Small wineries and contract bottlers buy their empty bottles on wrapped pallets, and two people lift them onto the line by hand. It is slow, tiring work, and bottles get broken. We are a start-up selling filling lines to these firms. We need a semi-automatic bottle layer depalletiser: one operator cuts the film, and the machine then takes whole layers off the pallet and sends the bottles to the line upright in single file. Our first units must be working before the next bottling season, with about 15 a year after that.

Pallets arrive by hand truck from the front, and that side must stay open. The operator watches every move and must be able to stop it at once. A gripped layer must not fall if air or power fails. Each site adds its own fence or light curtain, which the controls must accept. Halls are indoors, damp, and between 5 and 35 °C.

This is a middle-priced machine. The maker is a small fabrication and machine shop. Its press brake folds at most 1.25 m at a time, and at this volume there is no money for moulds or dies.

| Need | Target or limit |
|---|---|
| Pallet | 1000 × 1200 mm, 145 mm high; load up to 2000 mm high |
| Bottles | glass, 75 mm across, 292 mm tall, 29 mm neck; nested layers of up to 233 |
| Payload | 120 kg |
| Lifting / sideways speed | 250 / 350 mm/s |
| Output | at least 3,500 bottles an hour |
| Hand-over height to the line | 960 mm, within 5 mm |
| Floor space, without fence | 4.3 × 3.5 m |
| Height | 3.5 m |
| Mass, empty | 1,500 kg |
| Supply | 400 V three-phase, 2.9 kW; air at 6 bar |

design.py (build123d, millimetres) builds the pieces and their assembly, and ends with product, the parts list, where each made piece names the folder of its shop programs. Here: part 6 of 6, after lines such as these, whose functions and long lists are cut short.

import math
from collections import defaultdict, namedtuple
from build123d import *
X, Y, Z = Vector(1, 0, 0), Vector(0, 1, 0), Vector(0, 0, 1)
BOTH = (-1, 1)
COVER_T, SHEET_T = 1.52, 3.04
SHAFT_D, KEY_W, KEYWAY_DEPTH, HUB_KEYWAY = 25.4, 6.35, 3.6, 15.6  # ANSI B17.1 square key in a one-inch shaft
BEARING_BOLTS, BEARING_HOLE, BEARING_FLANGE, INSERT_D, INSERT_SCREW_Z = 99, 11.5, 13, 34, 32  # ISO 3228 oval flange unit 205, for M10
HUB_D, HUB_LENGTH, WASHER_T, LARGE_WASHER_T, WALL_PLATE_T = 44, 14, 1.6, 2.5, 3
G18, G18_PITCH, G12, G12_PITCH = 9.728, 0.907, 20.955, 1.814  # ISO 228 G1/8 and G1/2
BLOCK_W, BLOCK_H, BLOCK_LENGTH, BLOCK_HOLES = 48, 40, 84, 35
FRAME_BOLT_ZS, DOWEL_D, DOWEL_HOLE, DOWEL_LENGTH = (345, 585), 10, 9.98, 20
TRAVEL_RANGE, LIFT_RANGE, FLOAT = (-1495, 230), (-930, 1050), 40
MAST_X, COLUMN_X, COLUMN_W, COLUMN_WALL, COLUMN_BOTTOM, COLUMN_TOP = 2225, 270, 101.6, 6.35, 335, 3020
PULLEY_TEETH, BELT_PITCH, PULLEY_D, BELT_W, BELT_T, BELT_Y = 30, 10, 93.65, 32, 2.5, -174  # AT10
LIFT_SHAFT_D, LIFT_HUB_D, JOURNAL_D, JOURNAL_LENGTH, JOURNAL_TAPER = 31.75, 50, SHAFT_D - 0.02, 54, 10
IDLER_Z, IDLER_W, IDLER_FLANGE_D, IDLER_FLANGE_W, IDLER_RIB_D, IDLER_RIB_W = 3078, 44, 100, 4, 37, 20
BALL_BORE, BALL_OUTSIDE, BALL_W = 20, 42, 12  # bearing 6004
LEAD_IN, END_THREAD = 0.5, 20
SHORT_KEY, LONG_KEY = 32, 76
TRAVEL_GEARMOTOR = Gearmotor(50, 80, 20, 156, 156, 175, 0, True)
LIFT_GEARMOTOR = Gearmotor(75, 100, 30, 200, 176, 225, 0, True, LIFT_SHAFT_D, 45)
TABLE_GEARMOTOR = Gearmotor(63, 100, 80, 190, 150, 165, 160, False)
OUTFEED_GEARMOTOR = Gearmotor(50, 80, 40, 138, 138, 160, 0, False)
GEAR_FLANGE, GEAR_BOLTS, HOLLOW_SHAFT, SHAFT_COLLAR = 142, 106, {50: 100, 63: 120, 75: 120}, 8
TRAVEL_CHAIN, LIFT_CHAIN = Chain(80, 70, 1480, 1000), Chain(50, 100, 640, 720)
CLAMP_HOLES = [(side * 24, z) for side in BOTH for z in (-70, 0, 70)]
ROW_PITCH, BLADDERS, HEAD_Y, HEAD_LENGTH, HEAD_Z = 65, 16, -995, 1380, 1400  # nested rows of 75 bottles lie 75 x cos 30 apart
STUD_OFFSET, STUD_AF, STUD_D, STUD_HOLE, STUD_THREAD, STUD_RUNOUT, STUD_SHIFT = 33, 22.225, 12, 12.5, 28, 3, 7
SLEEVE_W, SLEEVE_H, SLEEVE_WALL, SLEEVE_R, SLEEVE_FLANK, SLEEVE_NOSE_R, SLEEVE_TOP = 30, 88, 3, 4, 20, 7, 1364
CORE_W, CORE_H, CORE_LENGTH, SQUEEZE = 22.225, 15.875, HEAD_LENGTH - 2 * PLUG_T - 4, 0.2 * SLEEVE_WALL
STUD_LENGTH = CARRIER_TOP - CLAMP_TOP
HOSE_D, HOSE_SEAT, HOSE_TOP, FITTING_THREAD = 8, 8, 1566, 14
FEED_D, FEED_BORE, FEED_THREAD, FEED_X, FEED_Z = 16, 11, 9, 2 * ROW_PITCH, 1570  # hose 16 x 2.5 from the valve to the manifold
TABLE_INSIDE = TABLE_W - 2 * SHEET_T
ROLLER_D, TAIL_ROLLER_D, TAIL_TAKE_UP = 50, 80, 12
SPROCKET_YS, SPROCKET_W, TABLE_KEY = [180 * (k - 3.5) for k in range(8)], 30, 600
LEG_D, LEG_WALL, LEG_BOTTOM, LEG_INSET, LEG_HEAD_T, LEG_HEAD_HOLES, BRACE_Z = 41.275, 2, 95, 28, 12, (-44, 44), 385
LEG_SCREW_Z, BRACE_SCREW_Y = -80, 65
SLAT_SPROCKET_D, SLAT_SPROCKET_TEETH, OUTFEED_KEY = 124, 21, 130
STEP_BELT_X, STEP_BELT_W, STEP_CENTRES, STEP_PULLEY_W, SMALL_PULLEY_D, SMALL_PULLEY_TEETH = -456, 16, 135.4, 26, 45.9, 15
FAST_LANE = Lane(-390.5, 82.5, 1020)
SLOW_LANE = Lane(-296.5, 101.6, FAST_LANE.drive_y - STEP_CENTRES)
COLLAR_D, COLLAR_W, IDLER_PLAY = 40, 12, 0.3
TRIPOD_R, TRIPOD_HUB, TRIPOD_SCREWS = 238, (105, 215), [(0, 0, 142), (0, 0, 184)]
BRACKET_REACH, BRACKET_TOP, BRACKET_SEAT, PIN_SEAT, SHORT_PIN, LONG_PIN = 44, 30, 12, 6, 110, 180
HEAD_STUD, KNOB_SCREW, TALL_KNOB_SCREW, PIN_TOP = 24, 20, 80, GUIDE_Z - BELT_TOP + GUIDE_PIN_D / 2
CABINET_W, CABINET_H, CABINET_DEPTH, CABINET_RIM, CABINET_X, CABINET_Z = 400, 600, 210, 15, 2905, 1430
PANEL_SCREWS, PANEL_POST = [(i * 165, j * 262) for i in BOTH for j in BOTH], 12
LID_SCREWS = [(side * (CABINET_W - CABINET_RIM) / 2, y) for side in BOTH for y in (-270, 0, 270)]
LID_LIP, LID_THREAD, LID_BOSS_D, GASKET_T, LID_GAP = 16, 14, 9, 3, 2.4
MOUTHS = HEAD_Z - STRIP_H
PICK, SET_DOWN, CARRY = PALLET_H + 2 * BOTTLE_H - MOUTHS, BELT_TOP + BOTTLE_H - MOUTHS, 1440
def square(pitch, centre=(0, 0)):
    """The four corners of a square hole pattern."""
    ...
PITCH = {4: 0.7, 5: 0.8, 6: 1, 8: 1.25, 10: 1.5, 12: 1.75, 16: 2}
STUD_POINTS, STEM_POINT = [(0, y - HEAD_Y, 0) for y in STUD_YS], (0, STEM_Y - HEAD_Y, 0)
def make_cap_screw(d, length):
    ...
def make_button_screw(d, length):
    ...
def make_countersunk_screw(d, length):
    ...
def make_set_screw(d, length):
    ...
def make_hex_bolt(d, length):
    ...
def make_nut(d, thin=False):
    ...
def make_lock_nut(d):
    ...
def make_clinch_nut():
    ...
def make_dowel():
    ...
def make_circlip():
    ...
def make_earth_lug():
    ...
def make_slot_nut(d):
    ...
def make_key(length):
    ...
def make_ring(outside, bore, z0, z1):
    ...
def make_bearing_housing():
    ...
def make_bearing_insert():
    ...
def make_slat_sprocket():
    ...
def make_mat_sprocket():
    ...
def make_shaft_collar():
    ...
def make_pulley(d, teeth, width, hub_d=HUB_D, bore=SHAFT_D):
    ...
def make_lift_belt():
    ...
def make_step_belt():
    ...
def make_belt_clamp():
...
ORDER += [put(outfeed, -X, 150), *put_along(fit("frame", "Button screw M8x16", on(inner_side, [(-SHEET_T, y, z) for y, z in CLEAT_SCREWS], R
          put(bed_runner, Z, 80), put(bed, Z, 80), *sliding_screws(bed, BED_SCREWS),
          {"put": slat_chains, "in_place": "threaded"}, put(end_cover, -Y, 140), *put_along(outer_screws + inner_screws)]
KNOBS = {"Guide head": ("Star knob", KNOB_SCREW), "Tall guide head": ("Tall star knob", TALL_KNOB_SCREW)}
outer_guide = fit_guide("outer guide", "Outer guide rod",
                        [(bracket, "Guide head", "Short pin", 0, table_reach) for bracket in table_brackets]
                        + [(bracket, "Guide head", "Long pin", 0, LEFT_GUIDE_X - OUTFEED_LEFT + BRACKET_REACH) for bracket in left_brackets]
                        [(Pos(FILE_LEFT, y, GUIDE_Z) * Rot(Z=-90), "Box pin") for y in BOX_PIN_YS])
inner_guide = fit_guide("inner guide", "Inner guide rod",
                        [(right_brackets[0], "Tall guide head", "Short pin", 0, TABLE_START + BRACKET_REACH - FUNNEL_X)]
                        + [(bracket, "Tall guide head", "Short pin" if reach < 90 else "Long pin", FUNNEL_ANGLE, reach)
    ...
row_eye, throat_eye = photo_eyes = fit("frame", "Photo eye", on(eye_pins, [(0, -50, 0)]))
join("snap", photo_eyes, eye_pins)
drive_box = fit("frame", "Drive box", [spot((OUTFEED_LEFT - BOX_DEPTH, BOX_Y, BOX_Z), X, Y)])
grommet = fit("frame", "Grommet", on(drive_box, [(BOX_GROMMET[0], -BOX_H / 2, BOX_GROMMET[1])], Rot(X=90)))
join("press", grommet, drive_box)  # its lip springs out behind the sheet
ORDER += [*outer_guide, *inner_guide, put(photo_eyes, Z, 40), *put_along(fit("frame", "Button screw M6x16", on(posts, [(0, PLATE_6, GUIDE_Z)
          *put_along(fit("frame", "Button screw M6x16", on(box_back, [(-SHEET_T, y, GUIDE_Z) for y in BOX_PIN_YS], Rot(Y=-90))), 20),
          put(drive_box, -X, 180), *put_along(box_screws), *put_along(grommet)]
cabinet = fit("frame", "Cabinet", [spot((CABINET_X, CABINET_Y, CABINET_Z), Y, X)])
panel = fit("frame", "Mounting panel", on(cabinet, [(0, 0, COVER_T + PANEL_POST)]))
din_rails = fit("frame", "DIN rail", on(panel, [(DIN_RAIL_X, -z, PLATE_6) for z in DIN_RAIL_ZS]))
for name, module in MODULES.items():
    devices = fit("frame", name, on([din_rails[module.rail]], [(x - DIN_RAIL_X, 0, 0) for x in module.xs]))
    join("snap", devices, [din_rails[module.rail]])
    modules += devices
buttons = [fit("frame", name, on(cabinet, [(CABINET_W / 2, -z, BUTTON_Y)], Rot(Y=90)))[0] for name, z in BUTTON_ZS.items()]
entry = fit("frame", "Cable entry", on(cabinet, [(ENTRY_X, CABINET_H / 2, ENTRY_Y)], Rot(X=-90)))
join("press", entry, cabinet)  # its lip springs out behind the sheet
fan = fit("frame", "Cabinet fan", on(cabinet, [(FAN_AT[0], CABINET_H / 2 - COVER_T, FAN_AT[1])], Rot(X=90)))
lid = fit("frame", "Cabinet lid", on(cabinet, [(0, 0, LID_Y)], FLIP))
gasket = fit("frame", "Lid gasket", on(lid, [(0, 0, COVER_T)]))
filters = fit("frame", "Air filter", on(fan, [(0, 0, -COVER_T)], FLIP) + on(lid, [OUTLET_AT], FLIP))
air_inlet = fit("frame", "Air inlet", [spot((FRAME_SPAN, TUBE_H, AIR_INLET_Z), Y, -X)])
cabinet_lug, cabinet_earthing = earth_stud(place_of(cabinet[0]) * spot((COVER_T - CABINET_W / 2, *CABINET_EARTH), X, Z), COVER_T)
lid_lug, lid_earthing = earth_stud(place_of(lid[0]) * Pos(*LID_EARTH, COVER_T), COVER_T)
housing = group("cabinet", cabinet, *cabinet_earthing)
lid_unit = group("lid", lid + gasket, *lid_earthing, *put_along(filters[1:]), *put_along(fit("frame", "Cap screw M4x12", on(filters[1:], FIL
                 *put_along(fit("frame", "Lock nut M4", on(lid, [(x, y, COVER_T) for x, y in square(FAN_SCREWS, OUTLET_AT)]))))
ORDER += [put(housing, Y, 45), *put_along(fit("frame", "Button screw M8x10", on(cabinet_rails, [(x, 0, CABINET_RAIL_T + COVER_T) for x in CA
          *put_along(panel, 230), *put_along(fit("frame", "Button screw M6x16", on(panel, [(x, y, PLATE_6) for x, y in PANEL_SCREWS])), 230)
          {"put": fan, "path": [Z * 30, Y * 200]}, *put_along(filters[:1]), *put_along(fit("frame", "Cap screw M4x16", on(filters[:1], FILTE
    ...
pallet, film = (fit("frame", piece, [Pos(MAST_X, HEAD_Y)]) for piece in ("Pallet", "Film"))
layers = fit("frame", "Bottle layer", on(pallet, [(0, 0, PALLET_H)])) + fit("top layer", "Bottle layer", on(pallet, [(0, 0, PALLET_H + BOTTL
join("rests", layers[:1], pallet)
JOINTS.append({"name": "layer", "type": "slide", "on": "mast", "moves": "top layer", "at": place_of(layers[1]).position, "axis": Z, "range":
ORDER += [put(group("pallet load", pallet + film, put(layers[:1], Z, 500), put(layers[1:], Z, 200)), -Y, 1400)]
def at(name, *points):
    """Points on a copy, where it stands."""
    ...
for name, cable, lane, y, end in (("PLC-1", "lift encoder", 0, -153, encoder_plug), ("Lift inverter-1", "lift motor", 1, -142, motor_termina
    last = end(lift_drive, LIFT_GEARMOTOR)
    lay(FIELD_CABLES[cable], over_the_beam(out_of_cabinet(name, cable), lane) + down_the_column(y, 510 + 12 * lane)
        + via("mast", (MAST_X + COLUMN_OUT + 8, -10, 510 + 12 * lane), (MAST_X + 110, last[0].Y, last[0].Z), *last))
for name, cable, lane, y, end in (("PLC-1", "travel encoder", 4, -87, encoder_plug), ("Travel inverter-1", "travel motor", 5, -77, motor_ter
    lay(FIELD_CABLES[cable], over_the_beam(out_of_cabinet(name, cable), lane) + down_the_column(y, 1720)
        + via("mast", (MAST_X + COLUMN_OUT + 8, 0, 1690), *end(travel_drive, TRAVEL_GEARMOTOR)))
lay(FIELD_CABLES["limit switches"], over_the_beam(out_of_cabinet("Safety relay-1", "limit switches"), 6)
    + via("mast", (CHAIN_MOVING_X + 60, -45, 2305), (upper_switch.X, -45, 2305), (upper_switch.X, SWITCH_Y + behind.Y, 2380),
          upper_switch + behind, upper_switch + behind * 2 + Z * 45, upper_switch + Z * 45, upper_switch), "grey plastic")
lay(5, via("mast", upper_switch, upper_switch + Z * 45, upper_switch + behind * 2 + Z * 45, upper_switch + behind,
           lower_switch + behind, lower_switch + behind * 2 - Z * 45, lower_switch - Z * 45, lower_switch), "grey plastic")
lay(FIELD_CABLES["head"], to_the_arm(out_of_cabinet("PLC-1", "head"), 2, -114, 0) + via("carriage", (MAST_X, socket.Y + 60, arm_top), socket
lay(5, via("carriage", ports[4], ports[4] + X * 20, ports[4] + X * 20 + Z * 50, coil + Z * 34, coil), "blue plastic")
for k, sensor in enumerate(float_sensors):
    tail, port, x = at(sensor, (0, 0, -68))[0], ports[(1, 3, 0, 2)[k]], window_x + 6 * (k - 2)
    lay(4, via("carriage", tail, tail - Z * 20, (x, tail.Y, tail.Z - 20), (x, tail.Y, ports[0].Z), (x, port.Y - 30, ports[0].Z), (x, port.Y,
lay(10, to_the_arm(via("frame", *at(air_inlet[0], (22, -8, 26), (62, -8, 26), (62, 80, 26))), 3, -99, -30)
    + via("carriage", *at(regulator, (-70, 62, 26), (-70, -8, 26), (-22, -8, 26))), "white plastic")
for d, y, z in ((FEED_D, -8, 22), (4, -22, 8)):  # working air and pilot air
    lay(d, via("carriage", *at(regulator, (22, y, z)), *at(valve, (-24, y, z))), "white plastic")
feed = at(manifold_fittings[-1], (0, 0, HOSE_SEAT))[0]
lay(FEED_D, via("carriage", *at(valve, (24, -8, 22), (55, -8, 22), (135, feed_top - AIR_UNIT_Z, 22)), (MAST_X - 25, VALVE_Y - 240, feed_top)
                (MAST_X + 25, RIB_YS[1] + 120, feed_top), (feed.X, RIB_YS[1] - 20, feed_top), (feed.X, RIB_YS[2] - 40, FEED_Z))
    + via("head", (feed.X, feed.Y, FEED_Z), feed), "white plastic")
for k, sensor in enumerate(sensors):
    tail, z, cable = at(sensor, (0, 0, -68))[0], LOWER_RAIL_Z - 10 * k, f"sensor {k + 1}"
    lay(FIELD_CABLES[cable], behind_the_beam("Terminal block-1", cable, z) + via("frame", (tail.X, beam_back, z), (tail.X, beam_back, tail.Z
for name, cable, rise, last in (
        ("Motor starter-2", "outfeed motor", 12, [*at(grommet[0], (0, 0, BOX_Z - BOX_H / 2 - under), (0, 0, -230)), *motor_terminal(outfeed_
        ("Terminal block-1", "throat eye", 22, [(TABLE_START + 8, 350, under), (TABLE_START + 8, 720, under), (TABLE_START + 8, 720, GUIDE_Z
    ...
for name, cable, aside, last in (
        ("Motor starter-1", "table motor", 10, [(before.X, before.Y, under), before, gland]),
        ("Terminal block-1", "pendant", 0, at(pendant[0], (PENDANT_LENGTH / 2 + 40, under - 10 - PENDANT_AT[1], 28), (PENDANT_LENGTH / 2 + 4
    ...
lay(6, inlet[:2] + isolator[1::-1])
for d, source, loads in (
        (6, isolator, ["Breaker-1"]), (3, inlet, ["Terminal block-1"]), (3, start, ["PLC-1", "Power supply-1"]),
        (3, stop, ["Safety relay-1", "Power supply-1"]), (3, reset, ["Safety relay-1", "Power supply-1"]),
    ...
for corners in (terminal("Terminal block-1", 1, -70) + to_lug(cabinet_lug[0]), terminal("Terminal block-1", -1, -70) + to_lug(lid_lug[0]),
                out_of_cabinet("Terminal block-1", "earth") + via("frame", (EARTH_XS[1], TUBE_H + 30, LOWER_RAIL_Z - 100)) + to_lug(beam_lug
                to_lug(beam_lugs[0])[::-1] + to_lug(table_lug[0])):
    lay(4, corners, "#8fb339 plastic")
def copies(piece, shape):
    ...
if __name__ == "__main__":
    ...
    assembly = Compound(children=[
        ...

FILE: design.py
        *copies("Lift pulley", make_pulley(PULLEY_D, PULLEY_TEETH, IDLER_W, LIFT_HUB_D, LIFT_SHAFT_D)),  # Lift pulley
        *copies("Large pulley", make_pulley(PULLEY_D, PULLEY_TEETH, STEP_PULLEY_W)),  # Large pulley
        *copies("Small pulley", make_pulley(SMALL_PULLEY_D, SMALL_PULLEY_TEETH, STEP_PULLEY_W)),  # Small pulley
        *copies("Step belt", make_step_belt()),  # Step belt
        *copies("Lift belt", make_lift_belt()),  # Lift belt
        *copies("Belt clamp", make_belt_clamp()),  # Belt clamp
        *copies("Bearing inner ring", make_ring(27, BALL_BORE, 0, BALL_W)),  # Bearing inner ring
        *copies("Bearing outer ring", make_ring(BALL_OUTSIDE, 27.5, 0, BALL_W)),  # Bearing outer ring
        *copies("Flange bearing", make_bearing_housing()),  # Flange bearing
        *copies("Bearing insert", make_bearing_insert()),  # Bearing insert
        *copies("Short key", make_key(SHORT_KEY)),  # Short key
        *copies("Long key", make_key(LONG_KEY)),  # Long key
        *copies("Table key", make_key(TABLE_KEY)),  # Table key
        *copies("Outfeed key", make_key(OUTFEED_KEY)),  # Outfeed key
        *copies("Travel energy chain", make_energy_chain(TRAVEL_CHAIN)),  # Travel energy chain
        *copies("Travel chain end", make_chain_end(TRAVEL_CHAIN)),  # Travel chain end
        *copies("Lift energy chain", make_energy_chain(LIFT_CHAIN)),  # Lift energy chain
        *copies("Lift chain end", make_chain_end(LIFT_CHAIN)),  # Lift chain end
        *copies("Buffer", make_buffer()),  # Buffer
        *copies("Bumper", make_bumper()),  # Bumper
        *copies("Slot nut M6", make_slot_nut(6)),  # Slot nut M6
        *copies("Slot nut M8", make_slot_nut(8)),  # Slot nut M8
        *copies("Circlip", make_circlip()),  # Circlip
        *copies("Earth lug", make_earth_lug()),  # Earth lug
        *copies("Push fitting", make_push_fitting()),  # Push fitting
        *copies("Feed fitting", make_feed_fitting()),  # Feed fitting
        *copies("Hose loop", make_hose_loop()),  # Hose loop
        *copies("Filter regulator", make_regulator()),  # Filter regulator
        *copies("Air inlet", make_regulator()),  # Air inlet
        *copies("Grip valve", make_grip_valve()),  # Grip valve
        *copies("Mat belt", make_mat_belt()),  # Mat belt
        *copies("Mat sprocket", make_mat_sprocket()),  # Mat sprocket
        *copies("Slat chain", make_slat_chain(FAST_LANE)),  # Slat chain
        *copies("Wide slat chain", make_slat_chain(SLOW_LANE)),  # Wide slat chain
        *copies("Slat sprocket", make_slat_sprocket()),  # Slat sprocket
        *copies("Slat idler", make_ring(SLAT_SPROCKET_D, SHAFT_D + IDLER_PLAY, -SPROCKET_W / 2, SPROCKET_W / 2)),  # Slat idler
        *copies("Shaft collar", make_shaft_collar()),  # Shaft collar
        *copies("Tail roller", make_roller(TAIL_ROLLER_D)),  # Tail roller
        *copies("Tail roller axle", make_roller_axle()),  # Tail roller axle
        *copies("Roller", make_roller(ROLLER_D)),  # Roller
        *copies("Roller axle", make_roller_axle()),  # Roller axle
        *copies("Guide bracket", make_guide_bracket()),  # Guide bracket
        *copies("Guide head", make_guide_head(KNOB_SCREW)),  # Guide head
        *copies("Star knob", make_star_knob(KNOB_SCREW)),  # Star knob
        *copies("Tall guide head", make_guide_head(TALL_KNOB_SCREW)),  # Tall guide head
        *copies("Tall star knob", make_star_knob(TALL_KNOB_SCREW)),  # Tall star knob
        *copies("Rod clamp", make_rod_clamp()),  # Rod clamp
        *copies("Support head", make_support_head()),  # Support head
        *copies("Leg collar", make_leg_collar()),  # Leg collar
        *copies("Brace joint", make_brace_joint()),  # Brace joint
        *copies("Tube insert", make_tube_insert()),  # Tube insert
        *copies("Tripod", make_tripod()),  # Tripod
        *copies("Table foot", make_foot(85)),  # Table foot
        *copies("Table foot stem", make_foot_stem(135)),  # Table foot stem
        *copies("Tripod foot", make_foot(72)),  # Tripod foot
        *copies("Tripod foot stem", make_foot_stem(85)),  # Tripod foot stem
        *copies("Proximity sensor", make_proximity_sensor()),  # Proximity sensor
        *copies("Lower limit switch", make_limit_switch()),  # Lower limit switch
        *copies("Upper limit switch", make_limit_switch()),  # Upper limit switch
        *copies("Lower switch lever", make_switch_lever()),  # Lower switch lever
        *copies("Upper switch lever", make_switch_lever()),  # Upper switch lever
        *copies("Photo eye", make_photo_eye()),  # Photo eye
        *copies("Junction box", make_junction_box()),  # Junction box
        *copies("Stop station", make_stop_station()),  # Stop station
        *copies("Pendant", make_pendant()),  # Pendant
        *copies("Pendant holder", make_pendant_holder()),  # Pendant holder
        *copies("DIN rail", make_din_rail()),  # DIN rail
        *copies("Breaker", make_module("Breaker")),  # Breaker
        *copies("Power supply", make_module("Power supply")),  # Power supply
        *copies("PLC", make_module("PLC")),  # PLC
        *copies("Safety relay", make_module("Safety relay")),  # Safety relay
        *copies("Lift inverter", make_module("Lift inverter")),  # Lift inverter
        *copies("Travel inverter", make_module("Travel inverter")),  # Travel inverter
        *copies("Braking resistor", make_module("Braking resistor")),  # Braking resistor
        *copies("Motor starter", make_module("Motor starter")),  # Motor starter
        *copies("Terminal block", make_module("Terminal block")),  # Terminal block
        *copies("Stop button", make_panel_device(40, 34)),  # Stop button
        *copies("Start button", make_panel_device(26, 14)),  # Start button
        *copies("Reset button", make_panel_device(26, 14)),  # Reset button
        *copies("Isolator", make_panel_device(52, 36)),  # Isolator
        *copies("Mains inlet", make_panel_device(36, 48)),  # Mains inlet
        *copies("Ring nut", make_ring(30, 22, 0, 7)),  # Ring nut
        *copies("Cabinet fan", make_cabinet_fan()),  # Cabinet fan
        *copies("Air filter", make_air_filter()),  # Air filter
        *copies("Cable entry", make_cable_entry()),  # Cable entry
        *copies("Grommet", make_grommet()),  # Grommet
        *copies("Pallet", make_pallet()),  # Pallet
        *copies("Bottle layer", make_bottle_layer()),  # Bottle layer
        *copies("Film", make_film()),  # Film
        *copies("Hex bolt M8x80", make_hex_bolt(8, 80)),  # Hex bolt M8x80
        *copies("Hex bolt M12x60", make_hex_bolt(12, 60)),  # Hex bolt M12x60
        *copies("Hex bolt M12x140", make_hex_bolt(12, 140)),  # Hex bolt M12x140
        *copies("Button screw M5x6", make_button_screw(5, 6)),  # Button screw M5x6
        *copies("Button screw M5x8", make_button_screw(5, 8)),  # Button screw M5x8
        *copies("Button screw M5x10", make_button_screw(5, 10)),  # Button screw M5x10
        *copies("Button screw M6x8", make_button_screw(6, 8)),  # Button screw M6x8
        *copies("Button screw M6x16", make_button_screw(6, 16)),  # Button screw M6x16
        *copies("Button screw M8x10", make_button_screw(8, 10)),  # Button screw M8x10
        *copies("Button screw M8x16", make_button_screw(8, 16)),  # Button screw M8x16
        *copies("Button screw M8x25", make_button_screw(8, 25)),  # Button screw M8x25
        *copies("Button screw M10x30", make_button_screw(10, 30)),  # Button screw M10x30
        *copies("Button screw M10x35", make_button_screw(10, 35)),  # Button screw M10x35
        *copies("Cap screw M4x12", make_cap_screw(4, 12)),  # Cap screw M4x12
        *copies("Cap screw M4x16", make_cap_screw(4, 16)),  # Cap screw M4x16
        *copies("Cap screw M4x30", make_cap_screw(4, 30)),  # Cap screw M4x30
        *copies("Cap screw M5x16", make_cap_screw(5, 16)),  # Cap screw M5x16
        *copies("Cap screw M6x25", make_cap_screw(6, 25)),  # Cap screw M6x25
        *copies("Cap screw M6x30", make_cap_screw(6, 30)),  # Cap screw M6x30
        *copies("Cap screw M6x70", make_cap_screw(6, 70)),  # Cap screw M6x70
        *copies("Cap screw M6x100", make_cap_screw(6, 100)),  # Cap screw M6x100
        *copies("Cap screw M8x16", make_cap_screw(8, 16)),  # Cap screw M8x16
        *copies("Cap screw M8x20", make_cap_screw(8, 20)),  # Cap screw M8x20
        *copies("Cap screw M8x25", make_cap_screw(8, 25)),  # Cap screw M8x25
        *copies("Cap screw M8x30", make_cap_screw(8, 30)),  # Cap screw M8x30
        *copies("Cap screw M8x40", make_cap_screw(8, 40)),  # Cap screw M8x40
        *copies("Cap screw M8x55", make_cap_screw(8, 55)),  # Cap screw M8x55
        *copies("Cap screw M10x20", make_cap_screw(10, 20)),  # Cap screw M10x20
        *copies("Cap screw M10x25", make_cap_screw(10, 25)),  # Cap screw M10x25
        *copies("Cap screw M12x25", make_cap_screw(12, 25)),  # Cap screw M12x25
        *copies("Rail screw M6x20", make_cap_screw(6, 20)),  # Rail screw M6x20
        *copies("Rail screw M6x25", make_cap_screw(6, 25)),  # Rail screw M6x25
        *copies("Countersunk screw M5x10", make_countersunk_screw(5, 10)),  # Countersunk screw M5x10
        *copies("Countersunk screw M5x16", make_countersunk_screw(5, 16)),  # Countersunk screw M5x16
        *copies("Set screw M5x8", make_set_screw(5, 8)),  # Set screw M5x8
        *copies("Set screw M6x6", make_set_screw(6, 6)),  # Set screw M6x6
        *copies("Set screw M6x10", make_set_screw(6, 10)),  # Set screw M6x10
        *copies("Set screw M8x10", make_set_screw(8, 10)),  # Set screw M8x10
        *copies("Washer M6", make_ring(12, 6.4, 0, WASHER_T)),  # Washer M6
        *copies("Washer M12", make_ring(24, 13, 0, LARGE_WASHER_T)),  # Washer M12
        *copies("Dowel", make_dowel()),  # Dowel
        *copies("Nut M8", make_nut(8)),  # Nut M8
        *copies("Nut M12", make_nut(12)),  # Nut M12
        *copies("Thin nut M12x1", make_nut(12, thin=True)),  # Thin nut M12x1
        *copies("Lock nut M4", make_lock_nut(4)),  # Lock nut M4
        *copies("Lock nut M6", make_lock_nut(6)),  # Lock nut M6
        *copies("Lock nut M8", make_lock_nut(8)),  # Lock nut M8
        *copies("Lock nut M10", make_lock_nut(10)),  # Lock nut M10
        *copies("Lock nut M12", make_lock_nut(12)),  # Lock nut M12
        *copies("Clinch nut M5", make_clinch_nut()),  # Clinch nut M5
    ])

    STEEL, STAINLESS, ALUMINIUM = "mild steel S235", "stainless steel 304", "aluminium 6061-T6"
    LIGHT_GREY, BASE_GREY, ORANGE, SILVER, BLACK = "#c9d1d6 paint", "#8d9ca6 paint", "#f47a16 paint", "#b4bcc0 paint", "#1c2226 plastic"

    def made(material, finish, names):
        return {name: {"folder": name.lower().replace(" ", "_"), "material": material, "finish": finish} for name in names.split(", ")}

    def bought(what, material, finish, grams=None, threads=None, **more):
        return {"bought": what, "material": material, "finish": finish, **({"grams": grams} if grams else {}), **({"threads": threads} if threads else {}), **more}

    def threads(male, d, starts, way, length, pitch=None):
        return [{"male": male, "d": d, "pitch": pitch or PITCH[d], "from": Vector(start), "to": Vector(start) + way * length} for start in starts]

    def seats(d, points, outside, way=Y, on_d=SHAFT_D):
        """The tapped holes for set screws in a hub."""
        return threads(False, d, [Vector(point) + way * on_d / 2 for point in points], way, (outside - on_d) / 2)

    def hub_seat(width=SPROCKET_W, hub_d=HUB_D, bore=SHAFT_D):
        return seats(6, [(0, 0, (width + HUB_LENGTH) / 2)], hub_d, on_d=bore)

    def gearmotor(name, unit, what, gearbox_grams, motor_grams):
        parts = {f"{name} gearbox": bought(what, "aluminium A380", SILVER, 0.7 * gearbox_grams, threads(False, 10, square(GEAR_BOLTS), Z, 16)),
                 f"{name} worm wheel": bought(what, "phosphor bronze", "steel", 0.3 * gearbox_grams, seats(5, [(0, 0, collar_screw_z(unit))], unit.hollow_d, on_d=unit.bore)),
                 f"{name} lip seal": bought(what, "rubber NBR", "black rubber", 20),
                 f"{name} motor": bought(what, "aluminium A380", SILVER, 0.7 * motor_grams),
                 f"{name} rotor": bought(what, "steel C45", "steel", 0.3 * motor_grams),
                 f"{name} fan cowl": bought(what, "steel DC01", SILVER, 350)}
        if unit.brake:
            parts[f"{name} brake"] = bought(what, "steel C45", "blackened steel", 0.2 * motor_grams)
            parts[f"{name} encoder"] = bought(what, ALUMINIUM, BLACK, 250)
        if unit.variator:
            parts["Variator"] = bought(what, "aluminium A380", SILVER, 5500)
            parts["Variator handwheel"] = bought(what, "PA6", BLACK, 150)
        return parts

    GUIDE, FLANGE_UNIT = "linear guide HGH25CA, rail 2460 with two sealed ball blocks", "stainless oval flange bearing unit 205 to ISO 3228, bore 25.4, holes for M10, sealed"
    ROLLER, TABLE_FOOT, TRIPOD_FOOT = "conveyor roller 50 x 3 with ball bearings, axle tapped M8", "levelling foot 85, M16", "levelling foot 72, M16"
    TRAVEL_CARRIER, LIFT_CARRIER = "energy chain 26 x 80, R70, with end brackets", "energy chain 26 x 50, R100, with end brackets"
    WRAPPED_PALLET = "pallet 1000 x 1200 in stretch film"
    TAIL_ROLLER, ENCLOSURE = "conveyor roller 80 x 3 with ball bearings, axle tapped M8", "steel enclosure 400 x 600 x 210, IP66, with lid and gasket"
    PENDANT = "control pendant 24 V 3 A with eight push buttons, enabling switch, emergency stop, coiled lead and holder"
    PANEL_THREAD = threads(True, 22, [(0, 0, 0)], -Z, 14, 1.5)
    pieces = {
        **made(STEEL, BASE_GREY, "Floor beam, Foot plate, Table tie, Pallet tie, Tie tongue, Gusset, Pallet guide, Short stay, Long stay, Pallet stop"),
        "Floor cap": {"folder": "tube_cap", "material": STEEL, "finish": BASE_GREY},
        **made(STEEL, LIGHT_GREY, "Tube cap, Left upright, Right upright, Top beam, Lower beam, Left column, Right column, Mast tie, Saddle, "
                                  "Bearing cheek, Torque plate, Travel plate, Idler cheek, Top pad, Lower pad, Lift pad, Lift stop, Chain spacer, Cabinet rail"),
        **made(STEEL, ORANGE, "Carriage plate, Carriage cheek, Outrigger, Root plate, Arm beam, Arm cap, Root web, Arm rib, Hanger plate, "
                              "Carrier bar, Carrier end, Rail lug, Long bearer, Short bearer"),
        **made(STEEL, "zinc steel", "Crush tube, Buffer bracket, Travel stop, Sensor bracket, End washer, Chain shelf, Float flag"),
        **made("steel DC01", "#e6eaec paint", "Column cap"),
        **made(STEEL, "blackened steel", "Striker"),
        **made("steel C45", "blackened steel", "Idler axle, Lift shaft, Pinion shaft"),
        **made(STAINLESS, "stainless steel", "Float pin, Float stop, Rack sleeve, Table front, Table back, Table bar, Table drive shaft, Deck runner, Nose tube, Nose end, "
                                             "Tail cover, Cleat, Table leg, Leg brace, Stand tube, Outfeed outer side, Outfeed inner side, Bed bar, Bed runner, Stand bar, "
                                             "Outfeed drive shaft, Slow shaft, Outfeed tail shaft, Dead plate, Exit plate, End cover, Box back, Drive box, "
                                             "Outer guide rod, Inner guide rod, Short pin, Long pin, Box pin, Post pin, Guide post"),
        **made("stainless steel 303", "stainless steel", "Slide bush"),
        **made("alloy steel 42CrMo4", "zinc steel", "Hanger stud"),  # from bar quenched and tempered to class 8.8
        **made(ALUMINIUM, "aluminium", "Idler, Pitch rack, Bladder core, Clamp strip, Manifold, Mounting panel"),
        **made(ALUMINIUM, "#16191b paint", "Bladder cap"),
        **made("PVC", "grey plastic", "Manifold plug, Bladder plug"),
        **made("aluminium 6063-T6", "aluminium", "Side rail"),
        **made("HDPE", "#2fae8a plastic", "Switch cam, Chain bed, Wear strip, Return shoe"),
        **made("HDPE", "#1f6b55 plastic", "Stop strip"),
        **made("HDPE", BLACK, "Backing strip"),
        **made("acetal (POM)", "#b9cdd2 plastic", "Float bush, Shaft steady"),
        **made("rubber EPDM", "black rubber", "Bladder sleeve"),
        **gearmotor("Travel", TRAVEL_GEARMOTOR, "worm gearbox size 50, 20:1, with brake motor 400 V 550 W, brake 5 N m and encoder", 3500, 9000),
        **gearmotor("Lift", LIFT_GEARMOTOR, "worm gearbox size 75, 30:1, with brake motor 400 V 1500 W, brake 20 N m and encoder", 9000, 15000),
        **gearmotor("Table", TABLE_GEARMOTOR, "worm gearbox size 63, 80:1, with variator and motor 400 V 370 W", 6200, 6300),
        **gearmotor("Outfeed", OUTFEED_GEARMOTOR, "worm gearbox size 50, 40:1, with motor 400 V 370 W", 3500, 6300),
        "Guide rail": bought(GUIDE, "hardened shaft steel", "steel", 7900),
        "Guide block": bought(GUIDE, "bearing steel 100Cr6", "steel", 510, threads(False, 6, [(x, y, BLOCK_H) for x, y in square(BLOCK_HOLES)], -Z, 9)),
        "Rack": bought("rack module 3, 20 x 45, hardened teeth", "steel C45", "blackened steel"),
        "Pinion": bought("spur gear module 3, 34 hardened teeth, bore 25.4 with keyway", "steel C45", "blackened steel"),
        "Lift pulley": bought("toothed pulley AT10, 30 teeth, bore 31.75 with keyway", ALUMINIUM, "aluminium", None, hub_seat(IDLER_W, LIFT_HUB_D, LIFT_SHAFT_D)),
        **{f"{name} pulley": bought(f"toothed pulley for belt 16 AT10, {teeth} teeth, bore 25.4 with keyway", ALUMINIUM, "aluminium", None, hub_seat(STEP_PULLEY_W))
           for name, teeth in (("Small", SMALL_PULLEY_TEETH), ("Large", PULLEY_TEETH))},
        "Step belt": bought("toothed belt 16 AT10-500, endless", "TPU", "white plastic", 50),
        "Lift belt": bought("toothed belt 32 AT10, open length with steel cords", "TPU", "white plastic", 1150),
        "Belt clamp": bought("clamp plate for belt 32 AT10", ALUMINIUM, "aluminium", None, threads(False, 6, [(x, 0, z) for x, z in CLAMP_HOLES], Y, 10)),
        "Bearing inner ring": {"bought": "BEARING 6004"},
        "Bearing outer ring": {"bought": "BEARING 6004"},
        "Flange bearing": bought(FLANGE_UNIT, "stainless steel 304", "stainless steel", 480),
        "Bearing insert": bought(FLANGE_UNIT, "stainless steel 420", "stainless steel", 120, seats(6, [(0, 0, INSERT_SCREW_Z)], INSERT_D)),
        **{f"{name} key": bought(f"parallel key 6.35 x 6.35 x {length}", STAINLESS, "stainless steel")
           for name, length in (("Short", SHORT_KEY), ("Long", LONG_KEY), ("Table", TABLE_KEY), ("Outfeed", OUTFEED_KEY))},
        "Travel energy chain": bought(TRAVEL_CARRIER, "PA6-GF30", "#30383c plastic"),
        "Travel chain end": bought(TRAVEL_CARRIER, "PA6-GF30", "#30383c plastic"),
        "Lift energy chain": bought(LIFT_CARRIER, "PA6-GF30", "#30383c plastic"),
        "Lift chain end": bought(LIFT_CARRIER, "PA6-GF30", "#30383c plastic"),
        "Buffer": bought("hydraulic shock absorber M25 x 1.5, stroke 25, with lock nut", "steel C45", "zinc steel", 520, threads(True, 25, [(0, 0, 0)], -Z, 60, 1.5)),
        "Bumper": bought("polyurethane bumper 40 x 40 with stud M8", "TPU", "#d8dcdc plastic", 80, threads(True, 8, [(0, 0, 0)], -Z, 10)),
        **{f"Slot nut M{d}": bought(f"slot nut M{d} for slot 10", "steel C45", "zinc steel", None, threads(False, d, [(0, 0, -1)], -Z, 10)) for d in (6, 8)},
        "Dowel": {"bought": f"ISO2338 {DOWEL_D}x{DOWEL_LENGTH}"},
        "Circlip": bought("circlip DIN 471, 25 x 1.2", "stainless spring steel 301", "stainless steel", flexible=True),
        "Earth lug": bought("ring terminal M6 for an earth wire of 6 mm2", "copper", "zinc steel"),
        "Push fitting": bought("push-in fitting G1/8 for hose 8, with sealing ring", "brass C360", "#5b9bd5 plastic", 14, threads(True, G18, [(0, 0, 0)], -Z, FITTING_THREAD, G18_PITCH)),
        "Feed fitting": bought("push-in fitting G1/2 for hose 16, with sealing ring", "brass C360", "#5b9bd5 plastic", 55, threads(True, G12, [(0, 0, 0)], -Z, FEED_THREAD, G12_PITCH)),
        "Hose loop": bought("polyurethane hose 8 x 6", "TPU", "#e4ecf4 plastic", tube=HOSE_D),
        "Filter regulator": bought("filter regulator G3/8, 0.1 to 1 bar, with gauge and a port for pilot air", "PC", "white plastic", 350),
        "Air inlet": bought("air inlet G1/2 with shut-off valve and filter, 10 bar", "PC", "white plastic", 450),
        "Grip valve": bought("bistable 3/2 solenoid valve G1/2, external pilot, 24 V 4 W, with check valve, relief valve 1.2 bar and pressure switch", ALUMINIUM, "#7f8c99 paint", 420),
        "Mat belt": bought("mat-top chain of hinged links, pitch 12.7, 1400 wide, for a nose bar of 19", "PP", "#a9bbd6 plastic", 27000),
        "Mat sprocket": bought("sprocket, 24 teeth, pitch 12.7, bore 25.4 with keyway", "PA6", "white plastic", None, hub_seat()),
        "Slat chain": bought("slat chain 812-K325, pitch 38.1", "stainless steel 430", "stainless steel", 15600),
        "Wide slat chain": bought("slat chain 812-K400, pitch 38.1", "stainless steel 430", "stainless steel", 17300),
        "Slat idler": bought("idler wheel for chain 812, to run on a shaft of 25.4", "PA6", BLACK),
        "Shaft collar": bought("shaft collar 25.4 x 40 x 12", STAINLESS, "stainless steel", None, seats(6, [(0, 0, 0)], COLLAR_D)),
        "Slat sprocket": bought("sprocket for chain 812, 21 teeth, bore 25.4 with keyway", "PA6", BLACK, None, hub_seat()),

        "Roller": bought(ROLLER, STAINLESS, "stainless steel", 5000),
        "Tail roller": bought(TAIL_ROLLER, STAINLESS, "stainless steel", 8400),
        **{f"{name} axle": bought(unit, STAINLESS, "stainless steel", 3700,
                                  [thread for side in BOTH for thread in threads(False, 8, [(0, 0, side * TABLE_INSIDE / 2)], Z * -side, END_THREAD)])
           for name, unit in (("Roller", ROLLER), ("Tail roller", TAIL_ROLLER))},
        "Guide bracket": bought("side guide bracket with insert M12", "PA6-GF30", BLACK, 230, threads(False, 12, [(0, -BRACKET_REACH, BRACKET_TOP)], -Z, HEAD_STUD + 4)),
        **{head: bought(f"{head.lower()} for pin 12.7, with stud M12", "PA6-GF30", BLACK, None,
                        threads(True, 12, [(0, 0, BRACKET_TOP)], -Z, HEAD_STUD) + threads(False, 8, [(0, 0, PIN_TOP)], Z, screw - 2)) for head, (_, screw) in KNOBS.items()},
        **{knob: bought(f"star knob with stainless stud M8 x {screw}", "PA6-GF30", BLACK, None, threads(True, 8, [(0, 0, 0)], -Z, screw)) for knob, screw in KNOBS.values()},
        "Rod clamp": bought("double clip for guide rods 9.5", "PA6-GF30", BLACK, 90),
        "Support head": bought("support head for tube 41.3", "PA6-GF30", BLACK, None, seats(8, [(0, 0, LEG_SCREW_Z)], 67, -Y, LEG_D)),
        "Leg collar": bought("collar for tube 41.3", "PA6-GF30", BLACK, None, seats(8, [(0, 0, 0)], 58, X, LEG_D)),
        "Brace joint": bought("tee for tube 41.3", "PA6-GF30", BLACK, None, seats(8, [(0, 0, 0), (0, BRACE_SCREW_Y, 0)], 56, X, LEG_D)),
        "Tube insert": bought("threaded tube end M16", "PA6-GF30", BLACK, None, threads(False, 16, [(0, 0, -6)], Z, 42)),
        "Tripod": bought("tripod base for tube 41.3", "PA6-GF30", BLACK, 1600,
                         threads(False, 16, [Vector(TRIPOD_R, 0, 42).rotate(Axis.Z, 120 * k) for k in range(3)], Z, 50)
                         + seats(8, TRIPOD_SCREWS, 78, -X, LEG_D)),
        "Table foot": bought(TABLE_FOOT, "PA6-GF30", BLACK),
        "Table foot stem": bought(TABLE_FOOT, STAINLESS, "stainless steel", None, threads(True, 16, [(0, 0, 36)], Z, 99)),
        "Tripod foot": bought(TRIPOD_FOOT, "PA6-GF30", BLACK),
        "Tripod foot stem": bought(TRIPOD_FOOT, STAINLESS, "stainless steel", None, threads(True, 16, [(0, 0, 36)], Z, 49)),
        "Proximity sensor": bought("inductive sensor M12 x 1, range 4 mm, 24 V 0.3 W", "brass C360", BLACK, 30, threads(True, 12, [(0, 0, 0)], -Z, 60, 1)),
        **{f"{name} {part}": bought(f"limit switch 24 V 3 A, opening at 25 degrees, sprung roller lever to the {hand}", "PBT-GF30 V0", "#6d777d plastic", grams)
           for name, hand in (("Lower", "right"), ("Upper", "left")) for part, grams in (("limit switch", 72), ("switch lever", 8))},
        "Photo eye": bought("photoelectric sensor 24 V 1 W with background suppression, cut-off adjustable to 300, and rod clip", "ABS", BLACK, 50),
        "Junction box": bought("junction box 24 V 4 A with six sockets M8, IP67", "PA6 V0", BLACK, 120),
        "Stop station": bought("emergency stop button in an enclosure IP66, two break contacts 24 V 3 A", "PC V0", "yellow plastic", 190),
        "Pendant": bought(PENDANT, "PC V0", "yellow plastic", 650),
        "Pendant holder": bought(PENDANT, "PC V0", BLACK),
        "Cabinet": bought(ENCLOSURE, "steel DC01", LIGHT_GREY, None, threads(False, 5, [(x, y, CABINET_DEPTH) for x, y in LID_SCREWS], -Z, LID_THREAD)
                          + threads(False, 6, [(x, y, COVER_T) for x, y in PANEL_SCREWS], Z, PANEL_POST)),
        "Cabinet lid": bought(ENCLOSURE, "steel DC01", LIGHT_GREY),
        "Lid gasket": bought(ENCLOSURE, "rubber EPDM", "black rubber"),
        "Air filter": bought("filter grille 136 x 136 with mat, IP54", "PC-ABS V0", "grey plastic"),
        "DIN rail": bought("DIN rail 35 x 7.5", "galvanised steel DX51D", "zinc steel"),
        **{name: bought(module.bought, "PC-ABS V0", "grey plastic", module.grams) for name, module in MODULES.items()},
        "Stop button": bought("emergency stop button, two break contacts 24 V 3 A", "PC V0", "red plastic", 70, PANEL_THREAD),
        "Start button": bought("push button 24 V 3 A", "PC V0", "green plastic", 40, PANEL_THREAD),
        "Reset button": bought("blue push button 24 V 3 A", "PC V0", "blue plastic", 40, PANEL_THREAD),
        "Isolator": bought("isolating switch 3-pole 400 V 20 A", "PC V0", "red plastic", 150, PANEL_THREAD),
        "Mains inlet": bought("keyed panel plug 3P + PE, 400 V 16 A", "PA6 V0", BLACK, 110, PANEL_THREAD),
        "Ring nut": bought("ring nut M22 x 1.5", "PA6 V0", BLACK, None, threads(False, 22, [(0, 0, 0)], Z, 7, 1.5)),
        "Cabinet fan": bought("fan 24 V 7 W, 120 x 38, with finger guard", "PBT-GF30 V0", BLACK, 280),
        "Cable entry": bought("cable entry grommet IP65 for eighteen cables, with strain relief", "TPE", "grey plastic"),
        "Grommet": bought("cable grommet 20, with strain relief", "rubber EPDM", "black rubber"),
        "Pallet": bought(WRAPPED_PALLET, "pine", "pine", 25000, prop=True),
        "Bottle layer": bought("layer of 233 wine bottles", "glass", "#14210f plastic", 117000, prop=True),
        "Film": bought(WRAPPED_PALLET, "LDPE", "#93a7ae plastic", 300, prop=True, flexible=True),
    }
    STANDARDS = {"Cap screw": "ISO4762", "Button screw": "ISO7380", "Countersunk screw": "ISO10642", "Set screw": "ISO4026", "Hex bolt": "ISO4017", "Nut": "ISO4032",
                 "Thin nut": "ISO4035", "Lock nut": "ISO10511", "Clinch nut": "CLINCH", "Washer": "ISO7089"}
    for name in PLACES:
        kind, _, size = name.rpartition(" ")
        if kind in STANDARDS:
            pieces[name] = {"bought": f"{STANDARDS[kind]} {size}", "material": STAINLESS, "finish": "stainless steel"}
        elif kind == "Rail screw":  # class 12.9
            pieces[name] = {"bought": f"ISO4762 {size}", "material": "alloy steel 42CrMo4", "finish": "blackened steel"}
    pieces["Clinch nut M5"]["material"] = "stainless steel 420"  # hardened, so that it sinks into 304 sheet
    pieces["Hanger stud"]["threads"] = [thread for side in BOTH
                                        for thread in threads(True, STUD_D, [Z * side * (STUD_LENGTH / 2 + STUD_THREAD)], Z * -side, STUD_THREAD - STUD_RUNOUT)]
    pieces["Bladder core"]["threads"] = threads(False, STUD_D, STUD_POINTS, -Z, CORE_H)

    product = {
        "name": "Semi-automatic bottle layer depalletiser",
        "yearly": 15,
        "pieces": pieces,
        "bodies": BODIES,
        "joins": JOINS,
        "joints": JOINTS,
        "couples": COUPLES,
        "followers": [{"joint": body, "between": [lever, cam[0]], "toward": -1} for body, lever in levers.items()],
        "stops": [{"joint": "float", "at": 0, "between": [collars[0], bushes[0]]}, {"joint": "float", "at": FLOAT, "between": [float_stops[0], bushes[0]]}],
        "drives": [
            # 59 N m on a pitch radius of 51; 1400 rpm / 20 gives 374 mm/s
            {"joint": "travel", "by": travel_drive.motor + travel_drive.rotor, "rated": 1150, "peak": 1700, "speed": 350, "brake": True},
            # 210 N m from a gearbox rated 230, on a pitch radius of 47.7; 250 mm/s at 54 Hz
            {"joint": "lift", "by": lift_drive.motor + lift_drive.rotor, "rated": 4400, "peak": 5300, "speed": 250, "brake": True},
            # 190 to 1000 rpm from the variator / 80 gives 0.7 to 3.8 m/min
            {"joint": "table", "by": table_drive.motor + table_drive.rotor, "rated": 100, "peak": 130, "speed": 75},
            # 1400 rpm / 40, with 10.5 slats a turn, gives 14 m/min on the outer chain and 7 on the inner
            {"joint": "outfeed", "by": outfeed_drive.motor + outfeed_drive.rotor, "rated": 65, "peak": 100, "speed": 210},
        ],
        "tools": [{"on": strips[1], "at": [MAST_X, HEAD_Y, MOUTHS], "payload_kg": 120}],
        "carries": [{"on": pitch_racks, "newtons": 1180},  # the layer hangs on the bladders, whose studs bring it to the racks
                    {"on": wear_strips, "newtons": 1180}],
        "cables": CABLES,
        "order": ORDER,
        "show": [
            {"move": {"lift": PICK}, "seconds": 1.2},
            {"move": {"lift": 0, "layer": -PICK}, "seconds": 1.2},
            {"move": {"travel": -CARRY}, "seconds": 2},
            {"move": {"lift": SET_DOWN, "layer": SET_DOWN - PICK}, "seconds": 0.7},
            {"move": {"lift": 450, "table": 90, "outfeed": 300}, "seconds": 1.5},
        ],
        "stands": False,
        # The foot plates are anchored, with anchors that aren't drawn; the conveyors' feet and the pallet only stand on the same floor
        "mounted": foot_plates + feet + pallet,
        "spec": {
            "grams": 1300000,
            "volts": 400,
            "watts": 2900,
            "flows": [{"of": "air", "bar": 1, "in": feed, "out": at(bladder_fittings[0], (0, 0, -SLEEVE_H / 2))[0], "bore": 5}],
        },
    }
